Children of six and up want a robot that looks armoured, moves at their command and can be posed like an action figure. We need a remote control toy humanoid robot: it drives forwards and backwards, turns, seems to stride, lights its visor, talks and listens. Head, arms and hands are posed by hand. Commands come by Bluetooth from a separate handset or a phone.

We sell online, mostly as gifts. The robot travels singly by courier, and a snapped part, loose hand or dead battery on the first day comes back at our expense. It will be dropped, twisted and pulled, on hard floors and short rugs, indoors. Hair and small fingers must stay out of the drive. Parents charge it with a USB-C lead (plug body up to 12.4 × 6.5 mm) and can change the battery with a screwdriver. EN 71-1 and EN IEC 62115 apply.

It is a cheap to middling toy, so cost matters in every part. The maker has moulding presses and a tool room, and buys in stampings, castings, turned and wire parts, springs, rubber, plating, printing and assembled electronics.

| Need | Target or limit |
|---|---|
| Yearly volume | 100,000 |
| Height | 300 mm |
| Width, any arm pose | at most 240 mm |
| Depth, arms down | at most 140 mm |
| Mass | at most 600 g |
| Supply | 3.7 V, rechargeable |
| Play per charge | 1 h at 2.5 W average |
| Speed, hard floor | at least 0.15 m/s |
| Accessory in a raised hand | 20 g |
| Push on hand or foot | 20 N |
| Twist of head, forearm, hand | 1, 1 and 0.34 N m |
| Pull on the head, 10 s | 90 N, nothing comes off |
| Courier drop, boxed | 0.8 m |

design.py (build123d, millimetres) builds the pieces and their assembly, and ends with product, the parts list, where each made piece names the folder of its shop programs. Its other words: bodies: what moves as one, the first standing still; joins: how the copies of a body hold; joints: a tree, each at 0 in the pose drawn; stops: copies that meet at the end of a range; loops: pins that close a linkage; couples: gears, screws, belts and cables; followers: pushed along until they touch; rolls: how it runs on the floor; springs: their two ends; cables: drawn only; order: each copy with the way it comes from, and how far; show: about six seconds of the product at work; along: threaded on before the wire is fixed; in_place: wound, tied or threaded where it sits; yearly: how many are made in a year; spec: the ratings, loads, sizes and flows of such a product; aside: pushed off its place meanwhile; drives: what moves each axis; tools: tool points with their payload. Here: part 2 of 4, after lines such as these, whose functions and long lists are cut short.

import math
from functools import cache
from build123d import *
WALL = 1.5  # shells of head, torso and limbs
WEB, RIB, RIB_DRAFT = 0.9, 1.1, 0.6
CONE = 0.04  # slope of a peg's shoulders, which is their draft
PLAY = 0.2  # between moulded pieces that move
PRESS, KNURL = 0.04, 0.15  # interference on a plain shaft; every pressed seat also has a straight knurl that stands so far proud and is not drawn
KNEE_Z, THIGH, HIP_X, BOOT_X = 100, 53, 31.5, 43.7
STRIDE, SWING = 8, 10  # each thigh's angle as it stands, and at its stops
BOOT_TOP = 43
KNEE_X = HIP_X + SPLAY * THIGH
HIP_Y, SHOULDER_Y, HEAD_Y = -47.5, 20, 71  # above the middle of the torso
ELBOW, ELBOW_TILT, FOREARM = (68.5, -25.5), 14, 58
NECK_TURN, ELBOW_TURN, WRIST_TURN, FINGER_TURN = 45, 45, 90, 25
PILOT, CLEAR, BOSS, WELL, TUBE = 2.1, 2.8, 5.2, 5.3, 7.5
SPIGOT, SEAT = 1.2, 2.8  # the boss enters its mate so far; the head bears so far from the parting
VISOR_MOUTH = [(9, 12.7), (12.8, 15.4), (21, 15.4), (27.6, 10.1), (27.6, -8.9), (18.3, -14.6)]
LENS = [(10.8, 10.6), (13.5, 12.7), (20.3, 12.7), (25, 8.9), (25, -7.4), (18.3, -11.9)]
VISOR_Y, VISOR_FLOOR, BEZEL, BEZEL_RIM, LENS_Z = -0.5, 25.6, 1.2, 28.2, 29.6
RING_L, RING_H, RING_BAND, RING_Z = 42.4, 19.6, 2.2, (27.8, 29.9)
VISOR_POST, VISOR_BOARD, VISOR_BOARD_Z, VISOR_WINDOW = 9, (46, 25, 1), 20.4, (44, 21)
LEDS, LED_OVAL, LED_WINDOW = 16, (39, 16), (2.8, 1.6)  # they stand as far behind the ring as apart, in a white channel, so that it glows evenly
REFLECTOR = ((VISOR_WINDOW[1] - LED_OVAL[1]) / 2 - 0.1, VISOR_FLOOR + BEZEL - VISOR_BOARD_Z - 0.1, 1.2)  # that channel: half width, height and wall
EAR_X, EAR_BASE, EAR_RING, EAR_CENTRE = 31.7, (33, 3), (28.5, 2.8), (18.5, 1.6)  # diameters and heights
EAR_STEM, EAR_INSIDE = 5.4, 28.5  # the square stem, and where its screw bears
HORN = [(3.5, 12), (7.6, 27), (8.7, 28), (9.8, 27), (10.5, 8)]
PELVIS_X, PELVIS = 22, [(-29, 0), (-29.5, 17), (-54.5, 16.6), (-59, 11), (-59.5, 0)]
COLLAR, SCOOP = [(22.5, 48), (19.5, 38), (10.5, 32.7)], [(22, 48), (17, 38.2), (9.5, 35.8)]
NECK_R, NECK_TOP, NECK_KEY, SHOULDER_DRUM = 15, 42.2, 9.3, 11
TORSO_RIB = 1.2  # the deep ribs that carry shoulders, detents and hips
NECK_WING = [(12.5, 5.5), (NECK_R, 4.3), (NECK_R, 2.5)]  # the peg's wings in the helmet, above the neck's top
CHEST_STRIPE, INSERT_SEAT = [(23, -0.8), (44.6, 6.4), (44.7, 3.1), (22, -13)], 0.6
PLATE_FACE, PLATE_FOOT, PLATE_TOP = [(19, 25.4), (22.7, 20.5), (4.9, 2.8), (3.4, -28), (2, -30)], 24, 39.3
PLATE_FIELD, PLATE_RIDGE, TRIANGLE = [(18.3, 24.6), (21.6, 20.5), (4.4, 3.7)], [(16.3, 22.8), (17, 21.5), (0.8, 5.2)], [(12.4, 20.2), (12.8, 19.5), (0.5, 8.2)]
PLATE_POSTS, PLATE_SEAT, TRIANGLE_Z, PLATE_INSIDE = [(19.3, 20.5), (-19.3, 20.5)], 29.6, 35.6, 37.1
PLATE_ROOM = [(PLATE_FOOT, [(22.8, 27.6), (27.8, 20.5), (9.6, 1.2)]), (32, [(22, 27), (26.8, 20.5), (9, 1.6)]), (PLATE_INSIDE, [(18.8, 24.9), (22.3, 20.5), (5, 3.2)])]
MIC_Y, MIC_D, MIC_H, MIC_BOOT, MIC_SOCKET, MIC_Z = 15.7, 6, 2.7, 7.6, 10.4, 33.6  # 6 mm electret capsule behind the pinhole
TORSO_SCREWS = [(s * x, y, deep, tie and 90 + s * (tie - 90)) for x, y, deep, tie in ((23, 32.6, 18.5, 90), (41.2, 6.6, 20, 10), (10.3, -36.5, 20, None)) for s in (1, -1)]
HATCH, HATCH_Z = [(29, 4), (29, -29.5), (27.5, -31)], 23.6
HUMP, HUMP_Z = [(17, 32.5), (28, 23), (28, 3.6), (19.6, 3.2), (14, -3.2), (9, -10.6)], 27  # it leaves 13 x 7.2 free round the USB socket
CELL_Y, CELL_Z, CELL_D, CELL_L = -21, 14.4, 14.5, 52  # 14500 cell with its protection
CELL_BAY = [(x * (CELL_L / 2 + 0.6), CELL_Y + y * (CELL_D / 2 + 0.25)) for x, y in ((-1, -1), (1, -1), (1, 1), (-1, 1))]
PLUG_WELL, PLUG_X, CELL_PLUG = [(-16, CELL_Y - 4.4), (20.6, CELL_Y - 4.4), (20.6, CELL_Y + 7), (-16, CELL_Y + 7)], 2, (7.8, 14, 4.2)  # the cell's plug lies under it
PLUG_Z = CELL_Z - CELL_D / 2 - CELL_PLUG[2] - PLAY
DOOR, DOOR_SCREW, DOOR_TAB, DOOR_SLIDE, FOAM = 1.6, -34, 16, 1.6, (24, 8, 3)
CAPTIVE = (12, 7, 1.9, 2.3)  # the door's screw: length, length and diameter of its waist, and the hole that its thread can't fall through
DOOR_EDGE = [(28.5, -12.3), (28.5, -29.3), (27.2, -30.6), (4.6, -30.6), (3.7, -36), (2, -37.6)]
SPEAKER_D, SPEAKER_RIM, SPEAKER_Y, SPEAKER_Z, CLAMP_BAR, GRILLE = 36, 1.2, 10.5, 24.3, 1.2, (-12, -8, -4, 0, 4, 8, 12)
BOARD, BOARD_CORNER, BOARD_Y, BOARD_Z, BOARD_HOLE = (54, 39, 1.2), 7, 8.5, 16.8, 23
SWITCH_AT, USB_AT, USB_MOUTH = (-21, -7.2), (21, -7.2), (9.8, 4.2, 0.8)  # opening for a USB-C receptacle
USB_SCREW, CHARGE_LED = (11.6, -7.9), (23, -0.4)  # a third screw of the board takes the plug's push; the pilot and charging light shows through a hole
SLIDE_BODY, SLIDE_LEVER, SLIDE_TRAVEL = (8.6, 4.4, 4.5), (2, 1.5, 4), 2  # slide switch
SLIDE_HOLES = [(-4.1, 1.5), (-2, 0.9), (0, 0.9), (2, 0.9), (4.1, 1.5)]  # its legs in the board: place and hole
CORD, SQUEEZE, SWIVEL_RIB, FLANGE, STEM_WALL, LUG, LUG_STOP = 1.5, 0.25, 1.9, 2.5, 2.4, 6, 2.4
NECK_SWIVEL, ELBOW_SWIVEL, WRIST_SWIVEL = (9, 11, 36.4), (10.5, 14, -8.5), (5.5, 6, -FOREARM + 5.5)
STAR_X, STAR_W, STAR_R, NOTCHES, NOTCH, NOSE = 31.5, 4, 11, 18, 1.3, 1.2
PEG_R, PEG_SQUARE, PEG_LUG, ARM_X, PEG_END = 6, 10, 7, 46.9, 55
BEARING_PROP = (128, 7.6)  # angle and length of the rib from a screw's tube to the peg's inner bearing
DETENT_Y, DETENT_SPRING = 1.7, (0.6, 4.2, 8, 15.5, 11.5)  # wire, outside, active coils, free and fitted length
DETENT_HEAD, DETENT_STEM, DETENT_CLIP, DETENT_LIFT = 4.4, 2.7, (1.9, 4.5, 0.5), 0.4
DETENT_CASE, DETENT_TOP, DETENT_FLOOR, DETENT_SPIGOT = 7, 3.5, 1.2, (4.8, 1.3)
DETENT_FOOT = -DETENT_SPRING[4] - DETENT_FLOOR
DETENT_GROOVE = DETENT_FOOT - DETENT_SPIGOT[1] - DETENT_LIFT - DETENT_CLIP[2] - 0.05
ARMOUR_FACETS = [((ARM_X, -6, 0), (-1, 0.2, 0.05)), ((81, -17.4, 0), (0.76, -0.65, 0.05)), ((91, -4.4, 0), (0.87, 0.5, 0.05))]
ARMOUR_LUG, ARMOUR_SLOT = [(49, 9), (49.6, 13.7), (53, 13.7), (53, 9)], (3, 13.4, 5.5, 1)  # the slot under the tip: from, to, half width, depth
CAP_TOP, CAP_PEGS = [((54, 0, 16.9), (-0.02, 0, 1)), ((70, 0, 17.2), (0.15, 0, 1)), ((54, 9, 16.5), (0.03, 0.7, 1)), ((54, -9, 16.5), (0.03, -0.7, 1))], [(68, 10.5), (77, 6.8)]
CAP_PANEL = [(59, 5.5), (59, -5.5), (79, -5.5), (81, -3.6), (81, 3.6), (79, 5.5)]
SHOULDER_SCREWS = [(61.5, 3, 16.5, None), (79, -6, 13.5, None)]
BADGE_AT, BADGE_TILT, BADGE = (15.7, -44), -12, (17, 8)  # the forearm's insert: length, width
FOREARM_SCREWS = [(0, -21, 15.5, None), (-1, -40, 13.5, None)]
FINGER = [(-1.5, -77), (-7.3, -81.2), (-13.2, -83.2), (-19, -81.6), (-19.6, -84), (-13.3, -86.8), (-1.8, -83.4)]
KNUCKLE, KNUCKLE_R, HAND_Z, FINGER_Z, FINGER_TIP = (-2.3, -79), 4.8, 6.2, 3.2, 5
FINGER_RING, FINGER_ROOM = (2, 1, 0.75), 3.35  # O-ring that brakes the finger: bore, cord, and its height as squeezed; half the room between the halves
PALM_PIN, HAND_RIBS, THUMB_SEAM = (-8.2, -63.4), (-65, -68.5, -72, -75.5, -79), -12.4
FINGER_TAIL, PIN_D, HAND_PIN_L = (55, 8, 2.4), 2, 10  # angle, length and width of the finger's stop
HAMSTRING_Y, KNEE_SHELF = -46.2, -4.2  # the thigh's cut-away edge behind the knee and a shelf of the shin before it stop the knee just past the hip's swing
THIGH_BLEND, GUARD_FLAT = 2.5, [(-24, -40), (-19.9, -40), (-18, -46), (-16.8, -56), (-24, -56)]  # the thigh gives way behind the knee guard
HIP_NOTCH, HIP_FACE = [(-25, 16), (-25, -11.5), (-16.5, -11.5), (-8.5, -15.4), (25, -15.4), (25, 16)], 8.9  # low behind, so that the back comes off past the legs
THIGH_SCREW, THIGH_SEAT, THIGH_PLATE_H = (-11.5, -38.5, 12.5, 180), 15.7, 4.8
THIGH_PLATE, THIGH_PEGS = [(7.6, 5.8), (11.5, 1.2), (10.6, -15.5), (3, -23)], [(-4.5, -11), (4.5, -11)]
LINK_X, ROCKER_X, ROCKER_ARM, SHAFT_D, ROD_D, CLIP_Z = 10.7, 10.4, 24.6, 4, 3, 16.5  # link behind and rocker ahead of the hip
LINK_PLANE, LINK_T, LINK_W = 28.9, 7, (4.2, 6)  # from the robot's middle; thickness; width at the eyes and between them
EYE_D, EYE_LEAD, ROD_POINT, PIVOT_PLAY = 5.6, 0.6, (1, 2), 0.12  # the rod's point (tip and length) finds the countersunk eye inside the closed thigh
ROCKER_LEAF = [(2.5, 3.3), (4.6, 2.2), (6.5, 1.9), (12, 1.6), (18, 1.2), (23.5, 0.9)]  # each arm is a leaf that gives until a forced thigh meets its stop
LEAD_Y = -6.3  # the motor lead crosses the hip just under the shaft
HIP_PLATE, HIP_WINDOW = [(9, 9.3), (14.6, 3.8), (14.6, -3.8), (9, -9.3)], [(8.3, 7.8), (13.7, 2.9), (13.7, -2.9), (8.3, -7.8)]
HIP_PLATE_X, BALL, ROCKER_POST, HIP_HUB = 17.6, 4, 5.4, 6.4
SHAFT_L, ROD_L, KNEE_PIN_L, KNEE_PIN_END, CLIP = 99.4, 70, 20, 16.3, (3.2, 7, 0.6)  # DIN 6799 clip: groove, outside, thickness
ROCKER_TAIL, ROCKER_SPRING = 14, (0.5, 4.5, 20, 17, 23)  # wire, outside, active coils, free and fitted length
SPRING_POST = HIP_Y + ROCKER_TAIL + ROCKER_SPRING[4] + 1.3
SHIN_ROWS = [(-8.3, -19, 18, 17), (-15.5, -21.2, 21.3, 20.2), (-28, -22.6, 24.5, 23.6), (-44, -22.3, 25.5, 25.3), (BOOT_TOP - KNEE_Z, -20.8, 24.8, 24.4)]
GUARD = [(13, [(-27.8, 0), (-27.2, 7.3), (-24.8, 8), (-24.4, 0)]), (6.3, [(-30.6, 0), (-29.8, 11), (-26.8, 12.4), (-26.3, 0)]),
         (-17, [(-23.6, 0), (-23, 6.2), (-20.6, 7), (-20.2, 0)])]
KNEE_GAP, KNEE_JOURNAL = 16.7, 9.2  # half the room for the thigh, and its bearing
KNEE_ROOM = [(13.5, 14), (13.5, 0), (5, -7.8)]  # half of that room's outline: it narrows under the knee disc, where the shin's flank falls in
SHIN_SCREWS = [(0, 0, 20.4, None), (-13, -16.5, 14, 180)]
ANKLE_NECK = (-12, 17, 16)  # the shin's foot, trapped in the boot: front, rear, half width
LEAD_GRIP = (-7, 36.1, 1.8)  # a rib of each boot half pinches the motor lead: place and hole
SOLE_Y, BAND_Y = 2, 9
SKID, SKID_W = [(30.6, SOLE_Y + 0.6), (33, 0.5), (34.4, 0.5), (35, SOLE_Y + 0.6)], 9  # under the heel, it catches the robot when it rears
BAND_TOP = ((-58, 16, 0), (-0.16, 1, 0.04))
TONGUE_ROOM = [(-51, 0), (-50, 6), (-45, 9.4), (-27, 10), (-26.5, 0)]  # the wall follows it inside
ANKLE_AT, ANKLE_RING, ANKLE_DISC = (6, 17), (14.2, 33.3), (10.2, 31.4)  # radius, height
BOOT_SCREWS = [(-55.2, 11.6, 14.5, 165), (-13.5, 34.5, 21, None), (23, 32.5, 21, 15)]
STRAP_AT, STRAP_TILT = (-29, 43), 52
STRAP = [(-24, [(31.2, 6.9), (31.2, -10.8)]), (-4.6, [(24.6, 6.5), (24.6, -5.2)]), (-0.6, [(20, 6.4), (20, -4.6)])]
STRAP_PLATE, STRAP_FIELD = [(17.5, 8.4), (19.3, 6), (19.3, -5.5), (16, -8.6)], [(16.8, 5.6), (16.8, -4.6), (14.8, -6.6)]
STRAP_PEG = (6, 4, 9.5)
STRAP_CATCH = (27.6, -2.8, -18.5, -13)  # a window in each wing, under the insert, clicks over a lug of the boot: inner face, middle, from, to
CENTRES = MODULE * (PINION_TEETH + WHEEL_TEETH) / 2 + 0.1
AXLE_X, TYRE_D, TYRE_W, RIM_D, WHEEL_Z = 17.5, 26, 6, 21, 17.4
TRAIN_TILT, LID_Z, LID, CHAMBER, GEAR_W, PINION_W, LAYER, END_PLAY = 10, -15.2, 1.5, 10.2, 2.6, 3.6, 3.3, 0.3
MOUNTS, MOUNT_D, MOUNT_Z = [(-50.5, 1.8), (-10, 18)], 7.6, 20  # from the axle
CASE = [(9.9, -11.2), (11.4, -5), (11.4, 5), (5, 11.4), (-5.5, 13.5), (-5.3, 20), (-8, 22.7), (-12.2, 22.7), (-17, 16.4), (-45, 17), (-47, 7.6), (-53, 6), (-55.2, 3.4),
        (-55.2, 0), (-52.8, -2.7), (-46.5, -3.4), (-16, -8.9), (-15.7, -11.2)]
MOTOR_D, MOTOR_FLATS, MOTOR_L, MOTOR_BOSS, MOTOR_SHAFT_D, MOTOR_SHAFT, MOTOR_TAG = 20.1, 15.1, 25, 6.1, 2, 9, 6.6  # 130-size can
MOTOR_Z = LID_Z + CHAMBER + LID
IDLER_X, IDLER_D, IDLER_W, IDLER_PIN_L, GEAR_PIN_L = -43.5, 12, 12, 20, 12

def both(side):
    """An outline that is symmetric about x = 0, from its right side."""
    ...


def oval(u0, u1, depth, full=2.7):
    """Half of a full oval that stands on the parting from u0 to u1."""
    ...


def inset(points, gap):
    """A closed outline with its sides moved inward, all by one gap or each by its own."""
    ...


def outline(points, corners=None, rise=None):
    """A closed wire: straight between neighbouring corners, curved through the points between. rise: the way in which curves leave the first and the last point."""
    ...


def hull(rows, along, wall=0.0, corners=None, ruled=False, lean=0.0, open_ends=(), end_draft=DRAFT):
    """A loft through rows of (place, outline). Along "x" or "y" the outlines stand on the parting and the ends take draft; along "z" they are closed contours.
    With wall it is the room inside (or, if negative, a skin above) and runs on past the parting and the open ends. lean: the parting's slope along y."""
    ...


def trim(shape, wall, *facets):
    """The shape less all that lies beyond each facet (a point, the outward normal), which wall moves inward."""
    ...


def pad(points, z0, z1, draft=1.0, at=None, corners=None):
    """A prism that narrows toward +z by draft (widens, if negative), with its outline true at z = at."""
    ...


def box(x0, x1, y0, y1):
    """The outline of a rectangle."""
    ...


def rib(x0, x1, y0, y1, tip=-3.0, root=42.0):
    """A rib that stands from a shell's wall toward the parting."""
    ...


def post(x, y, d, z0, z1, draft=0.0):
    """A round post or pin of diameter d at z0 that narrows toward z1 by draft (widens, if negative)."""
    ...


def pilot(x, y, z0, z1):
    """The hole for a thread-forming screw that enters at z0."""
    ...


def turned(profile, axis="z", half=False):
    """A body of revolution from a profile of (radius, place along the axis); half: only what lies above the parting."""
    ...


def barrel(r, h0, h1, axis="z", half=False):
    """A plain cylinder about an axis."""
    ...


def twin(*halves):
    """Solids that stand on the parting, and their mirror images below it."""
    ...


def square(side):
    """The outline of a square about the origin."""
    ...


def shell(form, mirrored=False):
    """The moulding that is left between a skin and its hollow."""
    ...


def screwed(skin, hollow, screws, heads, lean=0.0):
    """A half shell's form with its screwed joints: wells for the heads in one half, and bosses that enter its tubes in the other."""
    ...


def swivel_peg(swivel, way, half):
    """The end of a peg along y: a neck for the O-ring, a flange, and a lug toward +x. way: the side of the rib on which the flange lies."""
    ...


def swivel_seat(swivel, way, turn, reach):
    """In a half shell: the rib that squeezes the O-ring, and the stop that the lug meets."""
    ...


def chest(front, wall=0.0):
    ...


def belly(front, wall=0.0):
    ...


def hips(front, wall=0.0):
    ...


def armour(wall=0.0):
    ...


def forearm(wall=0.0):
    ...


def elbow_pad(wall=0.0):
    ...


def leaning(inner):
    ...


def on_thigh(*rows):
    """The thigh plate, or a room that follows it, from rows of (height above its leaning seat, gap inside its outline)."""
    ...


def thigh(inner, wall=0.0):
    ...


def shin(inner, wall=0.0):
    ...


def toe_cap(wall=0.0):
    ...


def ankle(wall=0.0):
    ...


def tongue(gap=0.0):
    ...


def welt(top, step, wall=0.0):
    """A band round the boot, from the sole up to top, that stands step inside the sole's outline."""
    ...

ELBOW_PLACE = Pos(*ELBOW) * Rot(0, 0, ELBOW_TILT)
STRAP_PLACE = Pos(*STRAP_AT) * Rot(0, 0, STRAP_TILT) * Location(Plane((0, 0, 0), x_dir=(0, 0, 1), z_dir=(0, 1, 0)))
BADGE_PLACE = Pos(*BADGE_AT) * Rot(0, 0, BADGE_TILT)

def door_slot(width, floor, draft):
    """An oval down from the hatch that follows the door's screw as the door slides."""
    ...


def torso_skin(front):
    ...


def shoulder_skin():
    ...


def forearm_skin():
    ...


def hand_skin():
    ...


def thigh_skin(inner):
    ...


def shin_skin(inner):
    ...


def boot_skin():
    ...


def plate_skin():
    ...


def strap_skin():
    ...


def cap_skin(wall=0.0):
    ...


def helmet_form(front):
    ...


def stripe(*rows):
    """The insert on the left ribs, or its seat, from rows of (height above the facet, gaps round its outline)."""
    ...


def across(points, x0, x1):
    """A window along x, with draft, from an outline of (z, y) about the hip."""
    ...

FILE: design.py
@cache
def torso_form(front):
    foot, top, middle, case = DETENT_Y + DETENT_FOOT, DETENT_Y + DETENT_TOP - 1, STAR_X + STAR_W / 2, DETENT_CASE / 2 + 0.05
    (spigot, shelf), (screw, waist, _, _) = DETENT_SPIGOT, CAPTIVE
    thread = HATCH_Z + DOOR - waist  # where the door's screw begins to grip
    with BuildPart() as side:  # what carries the left shoulder, its detent and the hip plate
        add(rib(STAR_X + STAR_W + 0.3, STAR_X + STAR_W + 0.3 + TORSO_RIB, SHOULDER_Y - 8, 42))
        if not front:
            add(rib(STAR_X - 2.4, STAR_X - 0.4, SHOULDER_Y - 9.3, SHOULDER_Y + 9.3, PEG_LUG / 2))  # the peg's lug lands on its edge at both ends of the swing
            add(Pos(*TORSO_SCREWS[2][:2]) * Rot(0, 0, BEARING_PROP[0]) * rib(0, BEARING_PROP[1], -TORSO_RIB / 2, TORSO_RIB / 2))  # props the peg's inner bearing when the arm is forced sideways
        for y in (top,) if front else (top, foot + 4):  # forks round the detent's case
            add(rib(middle - case - 1.6, 47, y - TORSO_RIB, y) - pad(box(middle - case, middle + case, y - 3, y + 2), -4, case, RIB_DRAFT, case))
        if front:  # the shelf that the case stands on, and its gusset
            add([rib(middle - case - 1.6, 46, foot - shelf, foot), rib(middle - case - 1.6, middle - case - 1.6 + TORSO_RIB, foot - 6, foot - 0.5)])
        add(rib(HIP_PLATE_X - 0.3 - TORSO_RIB, HIP_PLATE_X - 0.3, HIP_Y - 14, HIP_Y + 12))
    with BuildPart() as ways:
        add(Pos(0, SHOULDER_Y) * barrel(PEG_R + 0.15, STAR_X + STAR_W - 1, ARM_X + 1, "x"))
        if front:
            add([Pos(middle, 0) * barrel(spigot / 2 + 0.05, foot - 3, foot + 1, "y"), pad(box(middle - spigot / 2 - 0.05, middle + spigot / 2 + 0.05, foot - 3, foot + 1), -5, 0, RIB_DRAFT, 0)])
        add(across(inset(both(HIP_WINDOW), -0.1), HIP_PLATE_X - 3, PELVIS_X + 1))
    with BuildPart() as hollow:
        add(chest(front, WALL))
        add(pad(inset(both(SCOOP), -WALL), -2, 40, -2, 20), mode=Mode.SUBTRACT)
        add(turned([(0, 31), (NECK_R - WALL, 31), (NECK_R - WALL, NECK_TOP - WALL - 0.4), (0, NECK_TOP - WALL + 0.4)], "y"))
        add([Pos(0, SHOULDER_Y) * turned([(0, s * 38), (SHOULDER_DRUM - WALL, s * 38), (SHOULDER_DRUM - WALL, s * (ARM_X - 2.5)), (0, s * (ARM_X - 2.1))], "x") for s in (1, -1)])
        add(belly(front, WALL))
        if front:
            add(belly(True, WALL - 0.7) & pad(both([(37, -4), (9.5, -37)]), 12, 45, 3, 18))  # follows the raised panel
        for body in hips(front, WALL):
            add(body)
        if not front:
            add([pad(box(-27.3, 27.3, CELL_Y + 5, 5.6), -1, HATCH_Z - WALL, 1, HATCH_Z), pad(inset(both(HUMP), WALL), -1, HUMP_Z - WALL, 3, HUMP_Z)])
        add([*(part if front else part.mirror(Plane.YZ) for part in swivel_seat(NECK_SWIVEL, -1, NECK_TURN, NECK_R)), *side.solids(), *side.part.mirror(Plane.YZ).solids()], mode=Mode.SUBTRACT)
        add([barrel(NECK_SWIVEL[0] + PLAY, NECK_TOP - 3, NECK_TOP + 1, "y"), *ways.solids(), *ways.part.mirror(Plane.YZ).solids()])
        if front:
            add([post(x, y, TUBE, PLATE_SEAT - DOOR, 40, -2) for x, y in PLATE_POSTS], mode=Mode.SUBTRACT)
            add([post(0, HIP_Y, ROCKER_POST - 0.05, ROCKER_X - 2.4, 30, -RIB_DRAFT), post(0, HIP_Y, 7.4, ROCKER_X + 2.2, 30, -1), post(0, SPRING_POST, 2.4, 1, 34, -RIB_DRAFT),
                 rib(-TORSO_RIB / 2, TORSO_RIB / 2, SPRING_POST - 4.5, SPRING_POST, ROCKER_X + 2.6)], mode=Mode.SUBTRACT)  # the spring's hook slides down the post onto this web
            add([pilot(0, HIP_Y, 7, 23), *(post(x, y, CLEAR, PLATE_SEAT - 3, PLATE_SEAT + 0.5) for x, y in PLATE_POSTS)])
        else:
            add([pad(inset(CELL_BAY, -WALL), CELL_Z - CELL_D / 2 - WALL, 30, -1), pad(inset(PLUG_WELL, -WALL), PLUG_Z - WALL, CELL_Z, -1)], mode=Mode.SUBTRACT)
            seat = turned([(SPEAKER_D / 2 + 0.2, SPEAKER_Z - 2), (20.6, SPEAKER_Z - 2), (20.8, HUMP_Z), (15.7, HUMP_Z), (15.8, SPEAKER_Z), (SPEAKER_D / 2 + 0.1, SPEAKER_Z)])
            add([Pos(0, SPEAKER_Y) * seat, *(post(s * BOARD_HOLE, SPEAKER_Y, BOSS, BOARD_Z + CLAMP_BAR, HUMP_Z, -1) for s in (1, -1))], mode=Mode.SUBTRACT)
            add([Pos(0, SPEAKER_Y) * Rot(0, 0, turn) * rib(-wide, wide, 19.4, 24, SPEAKER_Z - 2) for turn, wide in ((0, 7.5), (156, 3.5), (-156, 3.5))], mode=Mode.SUBTRACT)
            add([post(*USB_SCREW, BOSS, BOARD_Z, HUMP_Z, -1), post(0, DOOR_SCREW, BOSS, thread - screw + waist - 2, 17, -1)], mode=Mode.SUBTRACT)
            add([*(pilot(s * BOARD_HOLE, SPEAKER_Y, BOARD_Z + CLAMP_BAR, HUMP_Z - 1.4) for s in (1, -1)), pilot(*USB_SCREW, BOARD_Z, HATCH_Z - 1.4)])
            add([pad(box(s * DOOR_TAB - 3.5, s * DOOR_TAB + 3.5, CELL_BAY[2][1] - 0.6, CELL_BAY[2][1] + 3), -1, HATCH_Z - WALL, 1, HATCH_Z) for s in (1, -1)])  # for the door's tabs and the cell's lead
    with BuildPart() as skin:
        add(torso_skin(front))
        if front:
            add([pad(box(s * (middle - case - 1.6), s * (middle + case + 0.2), foot - shelf, foot), -case, 1, -RIB_DRAFT, 0) for s in (1, -1)])  # each shelf stands proud, so the case is held before the back is on
            add(pad(inset(both(TRIANGLE), [-1.1] * 5 + [-2]), 31, TRIANGLE_Z, 2, TRIANGLE_Z))
            add([post(0, MIC_Y, MIC_SOCKET + 0.3, 30, 40, -1), *(post(x, y, BOSS + 0.2, PLATE_SEAT, 40, -2) for x, y in PLATE_POSTS)], mode=Mode.SUBTRACT)
            seat = stripe((-INSERT_SEAT, [-0.1, -1.5, -1, -0.1]), (1.5, [-0.2, -1.6, -1.1, -0.2]))
            add([seat, seat.mirror(Plane.YZ)], mode=Mode.SUBTRACT)
        else:
            add([pad(CELL_BAY, CELL_Z - CELL_D / 2, 30, -1), pad(PLUG_WELL, PLUG_Z, CELL_Z, -1)], mode=Mode.SUBTRACT)
            add([door_slot(3.2, thread, 1), pilot(0, DOOR_SCREW, thread, thread - screw + waist - 0.8)], mode=Mode.SUBTRACT)
            with BuildSketch(Plane.XY.offset(HATCH_Z - WALL - 0.3)):
                with Locations(USB_AT):
                    RectangleRounded(*USB_MOUTH)
                with Locations(CHARGE_LED):
                    Circle(1.2)
                with Locations(SWITCH_AT):
                    Rectangle(SLIDE_LEVER[0] + SLIDE_TRAVEL + 1, SLIDE_LEVER[1] + 1)
            extrude(amount=3, mode=Mode.SUBTRACT)
            with BuildSketch(Plane.XY.offset(HUMP_Z - WALL - 0.3)):
                for x in GRILLE:
                    with Locations((x, SPEAKER_Y)):
                        SlotOverall(2 * math.sqrt(14.6**2 - x**2), 2.2, rotation=90)
            extrude(amount=3, mode=Mode.SUBTRACT)
    return screwed(skin.part, hollow.part, TORSO_SCREWS, not front)


@cache
def shoulder_form(front):
    r, bore, level = ELBOW_SWIVEL
    step, drum = level + SWIVEL_RIB / 2 + STEM_WALL, SHOULDER_DRUM - 1 - WALL
    (point, (a, b, _)), (start, end, half, depth) = ARMOUR_FACETS[1], ARMOUR_SLOT
    facet = Pos(point) * Rot(0, 0, math.degrees(math.atan2(b, a)))
    with BuildPart() as hollow:
        add(armour(WALL))
        add(facet * rib(-depth - 1.2, 0, start - 1.2, end + 3), mode=Mode.SUBTRACT)
        add(facet * pad(box(-depth, 3, start, end), -1, half, 1, 0))  # the core forms the slot from outside the wall
        add(turned([(0, ARM_X + WALL - 0.2), (drum, ARM_X + WALL - 0.2 + drum * CONE), (drum, ARM_X + 6), (0, ARM_X + 6)], "x"))
        add(ELBOW_PLACE * turned([(0, 17), (r - 0.2, 17), (r - WALL, 3), (r - WALL, step + 0.3), (bore / 2 - STEM_WALL, step), (bore / 2 - STEM_WALL, level - 5), (0, level - 5)], "y"))
        add(rib(PEG_END - 0.2 - RIB, PEG_END - 0.2, -18, 18), mode=Mode.SUBTRACT)  # holds the peg's end, and runs from wall to wall
        add(pad(box(ARM_X - 1, PEG_END + 1, -PEG_SQUARE / 2 - 0.05, PEG_SQUARE / 2 + 0.05), -1, PEG_SQUARE / 2 + 0.05, RIB_DRAFT, PEG_SQUARE / 2))
        add([Pos(x, 0) * barrel(1.55, y - 1, y + 6, "y") for x, y in CAP_PEGS])
    return screwed(shoulder_skin(), hollow.part, SHOULDER_SCREWS, not front)


@cache
def forearm_form(front):
    half = BADGE[0] / 2
    with BuildPart() as skin:
        add(forearm_skin())
        add(BADGE_PLACE * pad(box(-3, 0.3, -half - 0.6, half + 0.6), 0, BADGE[1] / 2 + 0.8, 1))
    with BuildPart() as hollow:
        add(forearm(WALL))
        add(elbow_pad(WALL))
        add(forearm(WALL - 0.7) & pad(box(4.6, 30, -49, -24), -6, 45, 3, 15))  # follows the gauntlet
        add([*swivel_seat(ELBOW_SWIVEL, -1, ELBOW_TURN, 26), *swivel_seat(WRIST_SWIVEL, 1, WRIST_TURN, 16)], mode=Mode.SUBTRACT)
        add([barrel(ELBOW_SWIVEL[0] + PLAY, -6, 6, "y"), barrel(WRIST_SWIVEL[0] + PLAY, -FOREARM - 1, -FOREARM + 3, "y")])
        add([BADGE_PLACE * pad(box(-4, 2, -5.1, 5.1), -1, 2.1, 0), BADGE_PLACE * pad(box(-6, -1.7, -6.8, 6.8), -1, 3.7, 1)])
    return screwed(skin.part, hollow.part, FOREARM_SCREWS, not front)


def tail_corner(angle, r, side):
    """A point on one flank of the finger's tail, which points at angle."""
    return tuple(Vector(*KNUCKLE) + Vector(r, side * FINGER_TAIL[2] / 2).rotate(Axis.Z, angle))[:2]


@cache
def hand_form():
    r, bore, level = WRIST_SWIVEL
    angle, length, _ = FINGER_TAIL
    step = level - SWIVEL_RIB / 2 - WALL
    sweep = [tail_corner(angle, 2, -1), tail_corner(angle, length + 0.5, -1), tail_corner(angle + FINGER_TURN / 2, length + 0.6, 0),
             tail_corner(angle + FINGER_TURN, length + 0.5, 1), tail_corner(angle + FINGER_TURN, 2, 1)]
    with BuildPart() as hollow:
        add([post(*KNUCKLE, 2 * KNUCKLE_R + 1.2, -1, FINGER_ROOM, 1), pad(sweep, -1, FINGER_ROOM, RIB_DRAFT, FINGER_Z)])
        add(pad(box(-5.2, 5, -68.6, -62), -1, HAND_Z - WALL, 2))
        add(turned([(0, -63), (r - WALL, -63), (r - WALL, step - 0.2), (bore / 2 - 1.4, step), (bore / 2 - 1.4, level + 5), (0, level + 5)], "y"))
        add([post(*at, PIN_D + 0.12, -1, 5.2) for at in (KNUCKLE, PALM_PIN)])
    return hand_skin(), hollow.part


@cache
def thigh_form(inner):
    lean = leaning(inner)
    knee = -lean * THIGH
    face = HIP_FACE if inner else CLIP_Z
    with BuildPart() as skin:
        add(thigh_skin(inner))
        if not inner:
            add(post(0, 0, CLIP[1], CLIP_Z, THIGH_SEAT - 1))  # the shaft's clip lies proud of the thigh, where an applicator reaches it
            add([post(x, y, 3, 25, THIGH_SEAT - 2.5) for x, y in THIGH_PEGS], mode=Mode.SUBTRACT)
            add(post(0, 0, HIP_HUB - 0.1, 1, -SPIGOT, 2))
    with BuildPart() as hollow:
        add(thigh(inner, WALL))
        add(pad(inset(GUARD_FLAT, -WALL), -8, 20, -1, knee), mode=Mode.SUBTRACT)
        add(pad(box(-7.7, 10.5, -THIGH - 9, HAMSTRING_Y + 0.3), -10, knee + KNEE_GAP - 3, 1, 10))
        add(post(0, -THIGH, KNEE_JOURNAL + PIVOT_PLAY, 0, 25))
        add(post(0, 0, HIP_HUB + (2.3 if inner else 0.9), -3, 20, -RIB_DRAFT), mode=Mode.SUBTRACT)
        if inner:
            add([pad(inset(HIP_NOTCH, -WALL), HIP_FACE - WALL, 25, -2), pad(box(-17, -ROCKER_X + 4, -3.7, 3.7), 4.6, 10, -1)], mode=Mode.SUBTRACT)
            guide = LINK_X - EYE_D / 2 - 0.5
            add(rib(guide - WEB, guide, -3.5, 3.5, 1), mode=Mode.SUBTRACT)  # with the rear wall it keeps the link's eye behind the slot
            add(post(0, 0, HIP_HUB, SPIGOT, -2, -3))
            end = SWING - math.degrees(0.1 / LINK_X)
            with BuildSketch(Plane.XY.offset(3)):
                SlotArc(Edge.make_circle(LINK_X, start_angle=-end, end_angle=end), ROD_D + 0.2)  # the link rod ends the swing in this slot
                with Locations((0, LEAD_Y - 1.2)):
                    SlotOverall(7.4, 5)
            extrude(amount=HIP_FACE - 2.5)
            add(pad(box(-ROCKER_X - BALL / 2 - 0.5, -ROCKER_X + BALL / 2 + 0.3, -BALL / 2 - 0.08, BALL / 2 + 0.08), 3, HIP_FACE + 0.5, RIB_DRAFT, HIP_X - ROCKER_ARM))  # for the rocker's ball
        else:
            add([on_thigh((-WALL, -1.2), (4, -1.4)), *(post(x, y, 5, THIGH_SEAT - 2, 20, -1) for x, y in THIGH_PEGS)], mode=Mode.SUBTRACT)
        add([post(0, 0, SHAFT_D + PIVOT_PLAY, face + 0.5, face - 3), post(0, 0, SHAFT_D + PIVOT_PLAY, face - 3, -2, -RIB_DRAFT)])
    return screwed(skin.part, hollow.part, [THIGH_SCREW], inner, lean)


@cache
def shin_form(inner):
    lean = leaning(inner)
    x0, x1, half = ANKLE_NECK
    foot, side = BOOT_TOP - KNEE_Z, half + (BOOT_X - KNEE_X) * (-1 if inner else 1)
    link, pin_end = (KNEE_X - LINK_PLANE) * (1 if inner else -1), KNEE_PIN_END if inner else KNEE_PIN_L - KNEE_PIN_END
    tip = link + LINK_T / 2 + 0.15  # of the boss that holds the link's pin
    with BuildPart() as skin:
        add(shin_skin(inner))
        if not inner:
            add(post(LINK_X, 0, 5.3, tip, 1, -RIB_DRAFT))
        neck = pad(box(x0, x1, foot - 3, foot + 1), -8, side, RIB_DRAFT, side) + pad(box(x0 - 2.5, x1 + 2.5, foot - 3.7, foot - WALL - 0.35), -8, side + 2.5, RIB_DRAFT, side)
        add(trim(neck, 0, ((0, 0, 0), (0, lean, -1))))
    with BuildPart() as hollow:
        for body in shin(inner, WALL):
            add(body)
        add(hull([(y, [*side[:2], *((x + 5, z) for x, z in side[2:])]) for y, side in GUARD[1:]], "y", WALL, ruled=True, lean=lean))  # the wall follows the knee guard
        add(pad(both(KNEE_ROOM), -3, KNEE_GAP, RIB_DRAFT, KNEE_GAP))
        add(rib(-28, -14.5, KNEE_SHELF - RIB, KNEE_SHELF), mode=Mode.SUBTRACT)
        add(pad(box(x0 + WALL, x1 - WALL, foot - 6, foot + 4), -9, side - WALL, 1, side))
        add(trim(post(0, 0, 20.6, KNEE_GAP - 1, 18.8, 2), 0, ((0, -7.6, KNEE_GAP), (0, -1, 0.03))))
        add([post(0, 0, KNEE_JOURNAL - 0.05, KNEE_GAP - 3.6, 25, -RIB_DRAFT), post(0, 0, KNEE_JOURNAL + 1.6, KNEE_GAP, 25, -2), post(LINK_X, 0, 5.4, tip, 25, -RIB_DRAFT)], mode=Mode.SUBTRACT)
        add(rib(LINK_X, 20, -RIB / 2, RIB / 2, tip), mode=Mode.SUBTRACT)
        add([post(LINK_X, 0, ROD_D + 0.04, pin_end + 0.2, tip - 0.5, -RIB_DRAFT), post(LINK_X, 0, 1.9, KNEE_PIN_END, tip, -RIB_DRAFT)])
    return screwed(skin.part, hollow.part, SHIN_SCREWS, inner, lean)


def train(k):
    """The centre of the k-th shaft of the gear train, from the axle."""
    return -k * CENTRES * math.cos(math.radians(TRAIN_TILT)), k * CENTRES * math.sin(math.radians(TRAIN_TILT))

@cache
def boot_form(inner):
    x0, x1, half = ANKLE_NECK
    axle, idler = Pos(AXLE_X, TYRE_D / 2), (IDLER_X, IDLER_D / 2)
    width, length, deep = STRAP_PEG
    wing, middle, low, high = STRAP_CATCH
    instep = Pos(*STRAP_AT) * Rot(0, 0, STRAP_TILT)
    with BuildPart() as skin:
        add(boot_skin())
        add(pad(SKID, 0, SKID_W, 1))
        lug = [(21, box(middle - 1.25, middle + 1.25, low, high + 2)), (wing + 0.65, box(middle - 1.1, middle + 1.1, low + 0.1, low + 1.4))]
        add(instep * hull(lug, "z", ruled=True))
    with BuildPart() as hollow:
        add([welt(BAND_Y, 0, WALL), trim(welt(32, 1.1, WALL), WALL, BAND_TOP)])
        add(toe_cap(WALL))
        add(toe_cap(WALL - 1.5) & hull([(25, TONGUE_ROOM), (45, [(x + 1, z * 0.7) for x, z in TONGUE_ROOM])], "y", ruled=True))
        add(ankle(WALL))
        add(post(*ANKLE_AT, 2 * (ANKLE_RING[0] - WALL), ANKLE_DISC[1] - WALL, 20, -1))
        add([axle * post(x, y, MOUNT_D + 2.8, MOUNT_Z - 2.8, 35, -1) for x, y in MOUNTS], mode=Mode.SUBTRACT)  # sockets of the gear case
        add([post(*idler, 4.2, IDLER_W / 2 + 0.3, 35, -RIB_DRAFT), rib(IDLER_X - 1.7, IDLER_X + 1.7, 0, idler[1] - 0.5, IDLER_W / 2 + 0.3), post(*ANKLE_AT, 7, 28.4, 35, -2)], mode=Mode.SUBTRACT)
        add(axle * Pos(*train(3)) * rib(-4, 4, -6.2, -4.6, MOTOR_Z + MOTOR_L + 0.1), mode=Mode.SUBTRACT)  # keeps the motor in its cradle
        add(Pos(*BOOT_SCREWS[0][:2]) * rib(-4.4, 1.2, 0.4, 4.4), mode=Mode.SUBTRACT)  # ties the toe's boss to the welt
        x, y, hole = LEAD_GRIP
        add(rib(x - 5, x + 2.4, y - 0.6, y + 0.6) - Pos(x, y) * barrel(hole / 2, -2, 2, "y"), mode=Mode.SUBTRACT)
        add([axle * post(x, y, MOUNT_D + 0.1, MOUNT_Z + 0.05, MOUNT_Z - 4, -2) for x, y in MOUNTS])
        add([axle * post(x, y, MOUNT_D - 1.6, MOUNT_Z - 1, MOUNT_Z + 5.8, 2) for x, y in MOUNTS])
        add([post(*idler, PIN_D + 0.1, IDLER_PIN_L / 2 + 0.2, 0), post(*ANKLE_AT, 4, 25, 32)])
        add(pad(box(AXLE_X - 10.3, AXLE_X + 10.3, 0, 6), -1, WHEEL_Z + TYRE_W + 0.8, RIB_DRAFT, 24))  # for the wheels, too close for a finger
        add(pad(box(AXLE_X + CASE[-1][0] - 0.4, AXLE_X, 0, 6), -1, WHEEL_Z, RIB_DRAFT, WHEEL_Z))  # for the gear case
        add(pad(box(IDLER_X - IDLER_D / 2 - 0.3, IDLER_X + IDLER_D / 2 + 0.3, 0, 6), -1, IDLER_W / 2 + 0.3, RIB_DRAFT, 7))
        add(pad(box(x0 - 0.2, x1 + 0.2, BOOT_TOP - 3, BOOT_TOP + 1), -1, half + 0.1, RIB_DRAFT, half))
        add(instep * pad(box(-length / 2 - 0.1, length / 2 + 0.1, -deep - 1, 0), -1, width / 2 + 0.1, 0))
    return screwed(skin.part, hollow.part, BOOT_SCREWS, inner)


# Trim that sits on a shell: the core copies the shell's face

@cache
def plate_form():
    top = PLATE_TOP
    with BuildPart() as hollow:
        add(chest(True, -0.1))
        add(belly(True, -0.9))
        add(hull([(z, both(side)) for z, side in PLATE_ROOM], "z", ruled=True))
        add([post(x, y, BOSS - 0.1, PLATE_SEAT, top, -1) for x, y in PLATE_POSTS], mode=Mode.SUBTRACT)
        add([pilot(x, y, PLATE_SEAT, top - 2) for x, y in PLATE_POSTS])
    return plate_skin(), hollow.part


@cache
def cap_form():
    under = Rot(90, 0, 0) * armour(-0.1)
    with BuildPart() as hollow:
        add([under, under.mirror(Plane.XZ)])
        add([cap_skin(1.5), cap_skin(0.8) & pad(inset(CAP_PANEL, 1.5), 0, 20, 3, 16)])
        add([post(x, 0, 2.85, y, 20, -RIB_DRAFT) for x, y in CAP_PEGS], mode=Mode.SUBTRACT)
    return cap_skin() + (cap_skin(-0.7) & pad(CAP_PANEL, 12, 20, 20, 16)), hollow.part


@cache
def strap_form():
    width, length, deep = STRAP_PEG
    wing, middle, low, high = STRAP_CATCH
    back = STRAP_PLACE.inverse()
    with BuildPart() as skin:
        add(strap_skin())
        add([pad(box(s * (wing - 0.1), s * 35, middle - 1.35, middle + 1.35), low, 0, -1) for s in (1, -1)], mode=Mode.SUBTRACT)
    shin_room = hull([(y, oval(SHIN_ROWS[-1][1] - gap, 26, 27.6, 2.5)) for y, gap in ((BOOT_TOP - 1, 1), (BOOT_TOP + 12, 2.5))], "y", corners=(0, -1), ruled=True)
    with BuildPart() as hollow:
        add(hull([(z, both(side)) for z, side in STRAP], "z", 1.6, ruled=True))
        add([pad(inset(both(STRAP_PLATE), 1.6), STRAP[0][0] - 1, -1.7, 2, 0.4), pad(box(-20.4, 20.4, 6.2, 12), STRAP[0][0] - 1, -6.2, 1, -6.2)])
        for body in (toe_cap(-0.1), tongue(0.15), ankle(-0.1), trim(welt(32, 0.95), -0.1, BAND_TOP), shin_room, post(*ANKLE_AT, 2 * ANKLE_RING[0] + 0.8, 20, 36)):
            add([back * body, (back * body).mirror(Plane.YZ)])
        add(pad(box(-width / 2, width / 2, -length / 2, length / 2), -deep, 0, -RIB_DRAFT, -4) - pad(box(-width / 2 + 1.1, width / 2 - 1.1, -length / 2 + 1.1, length / 2 - 1.1), -deep - 1, -1.7, RIB_DRAFT), mode=Mode.SUBTRACT)
        add([pad(box(s * 20, s * (wing - 0.05), middle - 1.4, middle + 1.4), low - 1, high, 0.6, low) for s in (1, -1)])
    return skin.part, hollow.part


# Head

def make_helmet_front():
    return shell(helmet_form(True))


def make_helmet_rear():
    return shell(helmet_form(False))


def make_visor_bezel():
    with BuildPart() as bezel:
        add(pad(inset(both(VISOR_MOUTH), 0.25), VISOR_FLOOR, BEZEL_RIM, 2))
        add(pad(inset(both(VISOR_MOUTH), 1.4), VISOR_FLOOR + BEZEL, LENS_Z, -6), mode=Mode.SUBTRACT)
        with BuildSketch(Plane.XY.offset(VISOR_FLOOR)), Locations((0, VISOR_Y)):
            SlotOverall(*VISOR_WINDOW)
        extrude(amount=BEZEL, mode=Mode.SUBTRACT)
    return bezel.part


def ring_band(gap):
    """The oval of the light ring, wider by gap on each side."""
    with BuildSketch(Plane.XY.offset(RING_Z[0])) as band, Locations((0, VISOR_Y)):
        SlotOverall(RING_L + 2 * gap, RING_H + 2 * gap)
        SlotOverall(RING_L - 2 * (RING_BAND + gap), RING_H - 2 * (RING_BAND + gap), mode=Mode.SUBTRACT)
    return band.sketch


def lens_recess():
    """What thins the lens inside the ring."""
    with BuildPart() as recess:
        with BuildSketch(Plane.XY.offset(VISOR_FLOOR + BEZEL)), Locations((0, VISOR_Y)):
            SlotOverall(RING_L - 2 * RING_BAND - 3, RING_H - 2 * RING_BAND - 3)
        extrude(amount=0.8)
    return recess.part


def make_visor_lens():
    seat = VISOR_FLOOR + BEZEL
    with BuildPart() as lens:
        add(pad(both(LENS), seat, LENS_Z, 3, LENS_Z))
        chamfer(lens.edges().group_by(Axis.Z)[-1], 0.4)
        extrude(ring_band(0.1), RING_Z[1] - RING_Z[0], mode=Mode.SUBTRACT)
        add(lens_recess(), mode=Mode.SUBTRACT)
        add([post(s * VISOR_POST, VISOR_Y, BOSS, VISOR_BOARD_Z, seat + 1, -1) for s in (1, -1)])
        add([pilot(s * VISOR_POST, VISOR_Y, VISOR_BOARD_Z, seat + 1.2) for s in (1, -1)], mode=Mode.SUBTRACT)
    return lens.part


def make_light_ring():
    with BuildPart() as ring:
        extrude(ring_band(0), RING_Z[1] - RING_Z[0])
        chamfer(ring.edges().group_by(Axis.Z)[-1], 0.3)
    return ring.part


def led_places():
    """Where each LED lies on the visor board, with its x along the oval and its y inward."""
    length, height = LED_OVAL
    straight, r = length - height, height / 2
    half = []
    for k in range(LEDS // 2):
        run = (k + 0.5) * 2 * (straight + math.pi * r) / LEDS
        bent = min(max(run - straight / 2, 0), math.pi * r)
        half.append(Pos(min(run, straight / 2)) * Rot(0, 0, math.degrees(bent / r)) * Pos(max(run - straight / 2 - math.pi * r, 0), -r))
    return [Rot(0, 0, turn) * place for turn in (0, 180) for place in half]


def led_channel(gap, z):
    """The band that the LEDs lie in, gap to each side of them."""
    with BuildSketch(Plane.XY.offset(z)) as band:
        SlotOverall(*(size + 2 * gap for size in LED_OVAL))
        SlotOverall(*(size - 2 * gap for size in LED_OVAL), mode=Mode.SUBTRACT)
    return band.sketch


def make_reflector():
    half, height, wall = REFLECTOR
    with BuildPart() as reflector:
        extrude(led_channel(half, height), -height, taper=-1.2)
        extrude(led_channel(half - wall, height), wall - height, taper=1.2, mode=Mode.SUBTRACT)
        with BuildSketch(), Locations(led_places()):
            RectangleRounded(*LED_WINDOW, 0.4)
        extrude(amount=wall, mode=Mode.SUBTRACT)
    return reflector.part


def make_visor_board():
    with BuildPart() as board:
        with BuildSketch():
            Rectangle(*VISOR_BOARD[:2])
            with GridLocations(2 * VISOR_POST, 0, 2, 1):
                Circle(CLEAR / 2, mode=Mode.SUBTRACT)
        extrude(amount=VISOR_BOARD[2])
    return board.part


def make_ear_base():
    r, h = EAR_BASE[0] / 2, EAR_BASE[1]
    with BuildPart() as base:
        add(turned([(0, 0), (4.9, 0), (5, h - 1.6), (r - 1.8, h - 1.6), (r - 1.7, 0), (r, 0), (r - 0.1, h - 1), (r - 1.2, h), (0, h)]))
        add(pad(square(EAR_STEM + 0.2), 0, h + 1, 0), mode=Mode.SUBTRACT)
    return base.part


def ear_ring():
    r, h, seat = EAR_RING[0] / 2, EAR_RING[1], EAR_CENTRE[0] / 2 + 0.1
    with BuildPart() as ring:
        add(turned([(0, 0), (r, 0), (r - 0.5, h - 0.9), (r - 1.7, h), (0, h)]))
        add(pad(HORN, 0, h - 0.4, 6, corners=(0, 1, 3, 4)))
        add([post(0, 0, 2 * seat, h / 2, h + 1, -3), pad(square(EAR_STEM + 0.2), -1, h, 0)], mode=Mode.SUBTRACT)
    return ring.part


def make_left_ear_ring():
    return ear_ring()


def make_right_ear_ring():
    return mirror(ear_ring(), Plane.YZ)


def make_ear_centre():
    r, h = EAR_CENTRE[0] / 2, EAR_CENTRE[1] + EAR_RING[1] / 2
    end = EAR_INSIDE - EAR_X - EAR_BASE[1] - EAR_RING[1] / 2
    with BuildPart() as centre:
        add(turned([(0, h - 1.6), (r - 1.9, h - 1.6), (r - 1.6, 0), (r, 0), (r - 0.15, h - 0.9), (r - 1.3, h), (0, h)]))
        add(pad(square(EAR_STEM), end, h - 1, -RIB_DRAFT, 0))
        add(pilot(0, 0, end, h - 1.6), mode=Mode.SUBTRACT)
    return centre.part


def neck_bore():
    """The way of the visor's lead through the neck peg."""
    r, bore, level = NECK_SWIVEL
    return turned([(0, level - 5), (bore / 2 - STEM_WALL - 0.1, level - 5), (bore / 2 - STEM_WALL, level + 3.2), (r - 2, level + 3.2), (r - 1.8, NECK_TOP + 6), (0, NECK_TOP + 6)], "y")


def make_neck_peg():
    r, _, level = NECK_SWIVEL
    with BuildPart() as peg:
        add([swivel_peg(NECK_SWIVEL, -1, False), barrel(r, level + SWIVEL_RIB, NECK_TOP + 1, "y")])
        add(twin(pad(box(-NECK_KEY, NECK_KEY, NECK_TOP + 0.4, NECK_TOP + 4), 0, NECK_KEY, RIB_DRAFT)))
        add(twin(pad([(x, NECK_TOP + y) for x, y in both(NECK_WING)], 0, 5, RIB_DRAFT)))  # a pull on the head bears close to the jaw's corners
        add(neck_bore(), mode=Mode.SUBTRACT)
    return peg.part


# Torso

def make_torso_front():
    return shell(torso_form(True))


def make_torso_rear():
    return shell(torso_form(False))


def make_chest_plate():
    return shell(plate_form())


def make_chest_triangle():
    face = PLATE_TOP - 0.4
    with BuildPart() as triangle:
        add([pad(inset(both(TRIANGLE), -1), TRIANGLE_Z, PLATE_INSIDE, 2), pad(inset(both(TRIANGLE), 0.2), PLATE_INSIDE, face, 2)])
        add(post(0, MIC_Y, MIC_SOCKET, TRIANGLE_Z, MIC_Z - 0.4, 2))
        add([post(0, MIC_Y, MIC_BOOT - 0.1, MIC_Z - 1, PLATE_INSIDE), post(0, MIC_Y, 1.1, PLATE_INSIDE, face + 1), post(0, MIC_Y, 1.1, face - 0.5, face + 0.5, -45)], mode=Mode.SUBTRACT)
    return triangle.part


def make_microphone_boot():
    with BuildPart() as boot:
        add(barrel(MIC_BOOT / 2, 0, PLATE_INSIDE - MIC_Z))
        add([barrel(MIC_D / 2 - 0.15, 0, MIC_H), barrel(1.5, 0, 5)], mode=Mode.SUBTRACT)
    return boot.part


def chest_insert():
    with BuildPart() as insert:
        add(stripe((-INSERT_SEAT, 0), (0.7, 0.1)))
    return insert.part


def make_left_chest_insert():
    return chest_insert()


def make_right_chest_insert():
    return mirror(chest_insert(), Plane.YZ)


def make_battery_door():
    edge, under = CELL_BAY[2][1] - PLAY, -WALL - 0.15
    with BuildPart() as door:
        add(pad(both(DOOR_EDGE), 0, DOOR, 5))
        for x in (DOOR_TAB, -DOOR_TAB):  # tabs that slide under the hatch's rim
            add(pad(box(x - 4, x + 4, edge, edge + 3), -1, DOOR + 1, 0), mode=Mode.SUBTRACT)
            add([pad(box(x - 3, x + 3, edge - 1.4, edge), under, 0, 0), pad(box(x - 3, x + 3, edge - 1.4, edge + DOOR_SLIDE), under - 1.2, under, 0)])
        add(post(0, DOOR_SCREW, CAPTIVE[3], 0, DOOR), mode=Mode.SUBTRACT)
    return door.part


def make_speaker_clamp():
    r, h = SPEAKER_D / 2 - 0.1, SPEAKER_Z - SPEAKER_RIM - BOARD_Z
    with BuildPart() as clamp:
        with BuildSketch():
            SlotCenterToCenter(2 * BOARD_HOLE, BOSS + 1)
            with GridLocations(2 * BOARD_HOLE, 0, 2, 1):
                Circle(CLEAR / 2, mode=Mode.SUBTRACT)
        extrude(amount=CLAMP_BAR)
        add(post(0, 0, 2 * r, 0, h, 1))
        add([post(0, 0, 2 * r - 3.4, 0, h, -1), pad(box(-2.5, 2.5, r - 3, r + 1), 1.6, h + 1, -3)], mode=Mode.SUBTRACT)  # the notch passes the lead
    return clamp.part


def make_main_board():
    with BuildPart() as board:
        with BuildSketch() as sketch:
            Rectangle(*BOARD[:2])
            chamfer(sketch.vertices().group_by(Axis.Y)[-1], BOARD_CORNER)
            with Locations((0, SPEAKER_Y - BOARD_Y)), GridLocations(2 * BOARD_HOLE, 0, 2, 1):
                Circle(CLEAR / 2, mode=Mode.SUBTRACT)
            with Locations((-USB_SCREW[0], USB_SCREW[1] - BOARD_Y)):
                Circle(CLEAR / 2, mode=Mode.SUBTRACT)
            with Locations((-SWITCH_AT[0], SWITCH_AT[1] - BOARD_Y)):
                for x, d in SLIDE_HOLES:
                    with Locations((x, 0)):
                        Circle(d / 2, mode=Mode.SUBTRACT)
        extrude(amount=BOARD[2])
    return board.part


# Arms

def peg_bore():
    """The coring of the shoulder peg."""
    return turned([(0, STAR_X - 3), (STAR_R - 3, STAR_X - 3), (STAR_R - 3.1, STAR_X + 2), (4, STAR_X + 2), (3.6, PEG_END + 1), (0, PEG_END + 1)], "x")


def star_room():
    """The room of the star and the lug, which ends in a shoulder with draft."""
    end, r = STAR_X + STAR_W + PEG_R * CONE, STAR_R + 3
    return turned([(0, STAR_X - 20), (r + 1, STAR_X - 20), (r, end - r * CONE), (0, end)], "x")


def make_shoulder_peg():
    corner, flange = PEG_SQUARE / math.sqrt(2), ARM_X + WALL + 0.15
    star = [Vector(0, STAR_R - NOTCH * (k % 2), 0).rotate(Axis.X, k * 180 / NOTCHES) + (STAR_X, 0, 0) for k in range(2 * NOTCHES)]
    with BuildPart() as peg:
        extrude(Face(outline(star)), STAR_W, dir=(1, 0, 0))
        add(star_room(), mode=Mode.INTERSECT)
        add([barrel(PEG_R, STAR_X + 3, ARM_X, "x"), turned([(0, flange - 0.2), (PEG_R + 2, flange + 0.12), (PEG_R + 2, flange + 1.7), (0, flange + 2.1)], "x")])
        with BuildSketch(Plane.YZ.offset(ARM_X - 0.15)):
            RegularPolygon(corner, 4)
        extrude(amount=PEG_END - ARM_X + 0.15)
        add(peg_bore(), mode=Mode.SUBTRACT)
        add(pad(box(STAR_X - 2.6, STAR_X + 2.5, -PEG_LUG / 2, PEG_LUG / 2), 4.8, 8.9, 0))  # meets a rib of the back
    return peg.part


def make_detent():
    flank = Vector(0, STAR_R).rotate(Axis.Z, 180 / NOTCHES) - (0, STAR_R - NOTCH)
    nose = SHOULDER_Y - STAR_R + NOTCH - NOSE * flank.length / abs(flank.X) - DETENT_Y
    half, r, neck, low = DETENT_HEAD / 2, DETENT_STEM / 2, DETENT_CLIP[0] / 2, DETENT_GROOVE
    high = low + DETENT_CLIP[2] + 0.05
    with BuildPart() as detent:
        with BuildSketch(Plane.YZ):
            Polygon((0, -half), (nose - 3, -half), (nose, -NOSE), (nose, NOSE), (nose - 3, half), (0, half), align=None)
            with Locations((nose, 0)):
                Circle(NOSE)
        extrude(amount=half, both=True)
        add(turned([(0, 0), (r, 0), (r, high), (neck, high), (neck, low), (r, low), (r, low - 1.6), (r - 0.4, low - 2), (0, low - 2)], "y"))
    return detent.part


def detent_room():
    """The bore of the detent's case."""
    return pad(square(DETENT_HEAD + PLAY), -DETENT_SPRING[4], DETENT_TOP, -RIB_DRAFT, -NOTCH)


def make_detent_case():
    with BuildPart() as case:
        add([pad(square(DETENT_CASE), DETENT_FOOT, DETENT_TOP, -RIB_DRAFT, DETENT_TOP), post(0, 0, DETENT_SPIGOT[0], DETENT_FOOT, DETENT_FOOT - DETENT_SPIGOT[1])])
        add([detent_room(), barrel(DETENT_STEM / 2 + PLAY / 2, DETENT_GROOVE, 0)], mode=Mode.SUBTRACT)
    return case.part


def coil(wire, outside, _coils, _free, fitted):
    with BuildPart() as spring:
        with BuildSketch():
            Circle(outside / 2)
            Circle(outside / 2 - wire, mode=Mode.SUBTRACT)
        extrude(amount=fitted)
    return spring.part


def make_detent_spring():
    return coil(*DETENT_SPRING)


def make_left_shoulder_front():
    return shell(shoulder_form(True))


def make_left_shoulder_rear():
    return shell(shoulder_form(False), mirrored=True)


def make_right_shoulder_front():
    return shell(shoulder_form(True), mirrored=True)


def make_right_shoulder_rear():
    return shell(shoulder_form(False))


def make_shoulder_cap():
    return shell(cap_form())


def make_left_forearm_front():
    return shell(forearm_form(True))


def make_left_forearm_rear():
    return shell(forearm_form(False), mirrored=True)


def make_right_forearm_front():
    return shell(forearm_form(True), mirrored=True)


def make_right_forearm_rear():
    return shell(forearm_form(False))


def make_forearm_insert():
    half = BADGE[0] / 2
    with BuildPart() as insert:
        add(twin(pad([(0.35, -half), (1.3, -half), (1.8, 1 - half), (1.8, half - 1), (1.3, half), (0.35, half)], 0, BADGE[1] / 2, 1)))
        add(twin(pad(box(-2, 0.6, -5, 5), 0, 2, 0), pad(box(-3.1, -1.8, -6.5, 6.5), 0, 3.4, 1)))  # caught between the halves
    return insert.part


def make_hand_half_a():
    return shell(hand_form())


def make_hand_half_b():
    return shell(hand_form(), mirrored=True)


def make_finger():
    angle, length, _ = FINGER_TAIL
    tail = [tail_corner(angle, r, side) for r, side in ((2, -1), (length, -1), (length, 1), (2, 1))]
    with BuildPart() as finger:
        add(twin(pad(FINGER, 0, FINGER_TIP, 2, corners=(0, 3, 4, 6))))
        add(post(*KNUCKLE, 2 * KNUCKLE_R + 1.6, -6, 6), mode=Mode.SUBTRACT)
        add(twin(pad(FINGER, 0, FINGER_Z, 2, corners=(0, 3, 4, 6)), post(*KNUCKLE, 2 * KNUCKLE_R - 0.4, 0, FINGER_Z, 1), pad(tail, 0, FINGER_Z - 0.4, 0)))
        bore, cord, squeezed = FINGER_RING
        add(post(*KNUCKLE, 6, -FINGER_Z, -FINGER_ROOM))  # bears on the far half, so that the ring keeps all its squeeze
        add([post(*KNUCKLE, PIN_D + 0.1, -6, 6), post(*KNUCKLE, bore + 2 * cord + 0.5, FINGER_ROOM - squeezed, 6)], mode=Mode.SUBTRACT)
    return finger.part


# Hips and legs

def hip_pockets():
    return [pad(box(s * 3.6, s * 7, -6.2, 6.2), -1, PELVIS_X - HIP_PLATE_X - 1.6, 1, 0) for s in (1, -1)]


def make_hip_plate():
    face = PELVIS_X - HIP_PLATE_X
    with BuildPart() as plate:
        add([pad(both(HIP_PLATE), 0, 1.8, 1), pad(both(HIP_WINDOW), 1.8, face, 1)])
        add([*hip_pockets(), *(post(x, 0, d - PRESS, 0, face) for x, d in ((0, SHAFT_D), (LINK_X, ROD_D)))], mode=Mode.SUBTRACT)
        with BuildSketch():
            with Locations((-ROCKER_X, 0)):
                SlotOverall(BALL + 3.4, BALL + 0.3, rotation=90)
            with Locations((0, 10), (0, -10)):  # for the motor lead, on either side of the robot
                SlotOverall(10.4, 4.4, rotation=90)
        extrude(amount=face, taper=-RIB_DRAFT, mode=Mode.SUBTRACT)
    return plate.part


def make_hip_shaft():
    groove, _, clip = CLIP
    with BuildPart() as shaft:
        Cylinder(SHAFT_D / 2, SHAFT_L)
        chamfer(shaft.edges().filter_by(GeomType.CIRCLE), 0.3)
        for s in (1, -1):
            z = s * (HIP_X + CLIP_Z + 0.1)
            add(turned([(groove / 2, z), (SHAFT_D, z), (SHAFT_D, z + s * (clip + 0.05)), (groove / 2, z + s * (clip + 0.05))]), mode=Mode.SUBTRACT)
    return shaft.part


def make_link_rod():
    r, (tip, point) = ROD_D / 2, ROD_POINT
    with BuildPart() as rod:
        add(turned([(0, 0), (tip / 2, 0), (r, point), (r, ROD_L - point), (tip / 2, ROD_L), (0, ROD_L)]))
    return rod.part


def make_rocker():
    with BuildPart() as rocker:
        extrude(Face(outline(both([*ROCKER_LEAF, *((x, -y) for x, y in reversed(ROCKER_LEAF))]))), 1.5, both=True)
        with BuildSketch():
            with Locations((0, ROCKER_TAIL / 2)):
                SlotOverall(ROCKER_TAIL, 4.2, rotation=90)
            with Locations((0, ROCKER_TAIL - 2.1)):
                Circle(1, mode=Mode.SUBTRACT)  # eye for the spring's hook
        extrude(amount=1, both=True)
        Cylinder(ROCKER_POST / 2 + 1.7, BALL - 0.2)
        Cylinder(ROCKER_POST / 2 + 0.1, BALL, mode=Mode.SUBTRACT)
        with GridLocations(2 * ROCKER_ARM, 0, 2, 1):
            Sphere(BALL / 2, rotation=(0, 90, 0))
    return rocker.part


def make_rocker_spring():
    return coil(*ROCKER_SPRING)


def make_link():
    (neck, belly_width), face, bore = (w / 2 for w in LINK_W), LINK_T / 2, (ROD_D + PIVOT_PLAY) / 2
    side = [(neck, 0), (neck, -4), (belly_width, -14), (belly_width, 14 - THIGH), (neck, 4 - THIGH), (neck, -THIGH)]
    eye = turned([(0, -face), (bore + EYE_LEAD, -face), (bore, EYE_LEAD - face), (bore, face - EYE_LEAD), (bore + EYE_LEAD, face), (0, face)])
    with BuildPart() as link:
        add(twin(pad(both(side), 0, face), *(post(0, y, EYE_D, 0, face, 1) for y in (0, -THIGH))))
        add(twin(pad(inset(both(side[1:-1]), 1.3), 0.7, LINK_T, -1.5)), mode=Mode.SUBTRACT)  # an H section, which buckles at about 700 N
        add([Pos(0, y) * eye for y in (0, -THIGH)], mode=Mode.SUBTRACT)
    return link.part


def make_left_thigh_outer():
    return shell(thigh_form(False))


def make_left_thigh_inner():
    return shell(thigh_form(True), mirrored=True)


def make_right_thigh_outer():
    return shell(thigh_form(False), mirrored=True)


def make_right_thigh_inner():
    return shell(thigh_form(True))


@cache
def thigh_plate_form():
    top = THIGH_PLATE_H
    with BuildPart() as skin:
        add(on_thigh((0, 0), (2, 0.1), (top, 3.2)))
        add(on_thigh((top - 0.5, 5.2), (top + 0.1, 4.6)), mode=Mode.SUBTRACT)
        for x, y in THIGH_PEGS:
            add(Pos(x, y, THIGH_SEAT) * turned([(0, 2), (1.42, 2), (1.42, -1.3), (1.1, -2), (0, -2)]))
    with BuildPart() as hollow:  # room for the clip and the shaft's end
        add(on_thigh((-4, 1.1), (1.6, 1.3), (top - 1.6, 3.1)))
        add([post(x, y, 2.84, THIGH_SEAT - 4, THIGH_SEAT + 8) for x, y in THIGH_PEGS], mode=Mode.SUBTRACT)
    return skin.part, hollow.part


def make_thigh_plate():
    return shell(thigh_plate_form())


def make_left_shin_outer():
    return shell(shin_form(False))


def make_left_shin_inner():
    return shell(shin_form(True), mirrored=True)


def make_right_shin_outer():
    return shell(shin_form(False), mirrored=True)


def make_right_shin_inner():
    return shell(shin_form(True))


# Boots

def make_left_boot_outer():
    return shell(boot_form(False))


def make_left_boot_inner():
    return shell(boot_form(True), mirrored=True)


def make_right_boot_outer():
    return shell(boot_form(False), mirrored=True)


def make_right_boot_inner():
    return shell(boot_form(True))


def make_strap():
    return shell(strap_form())
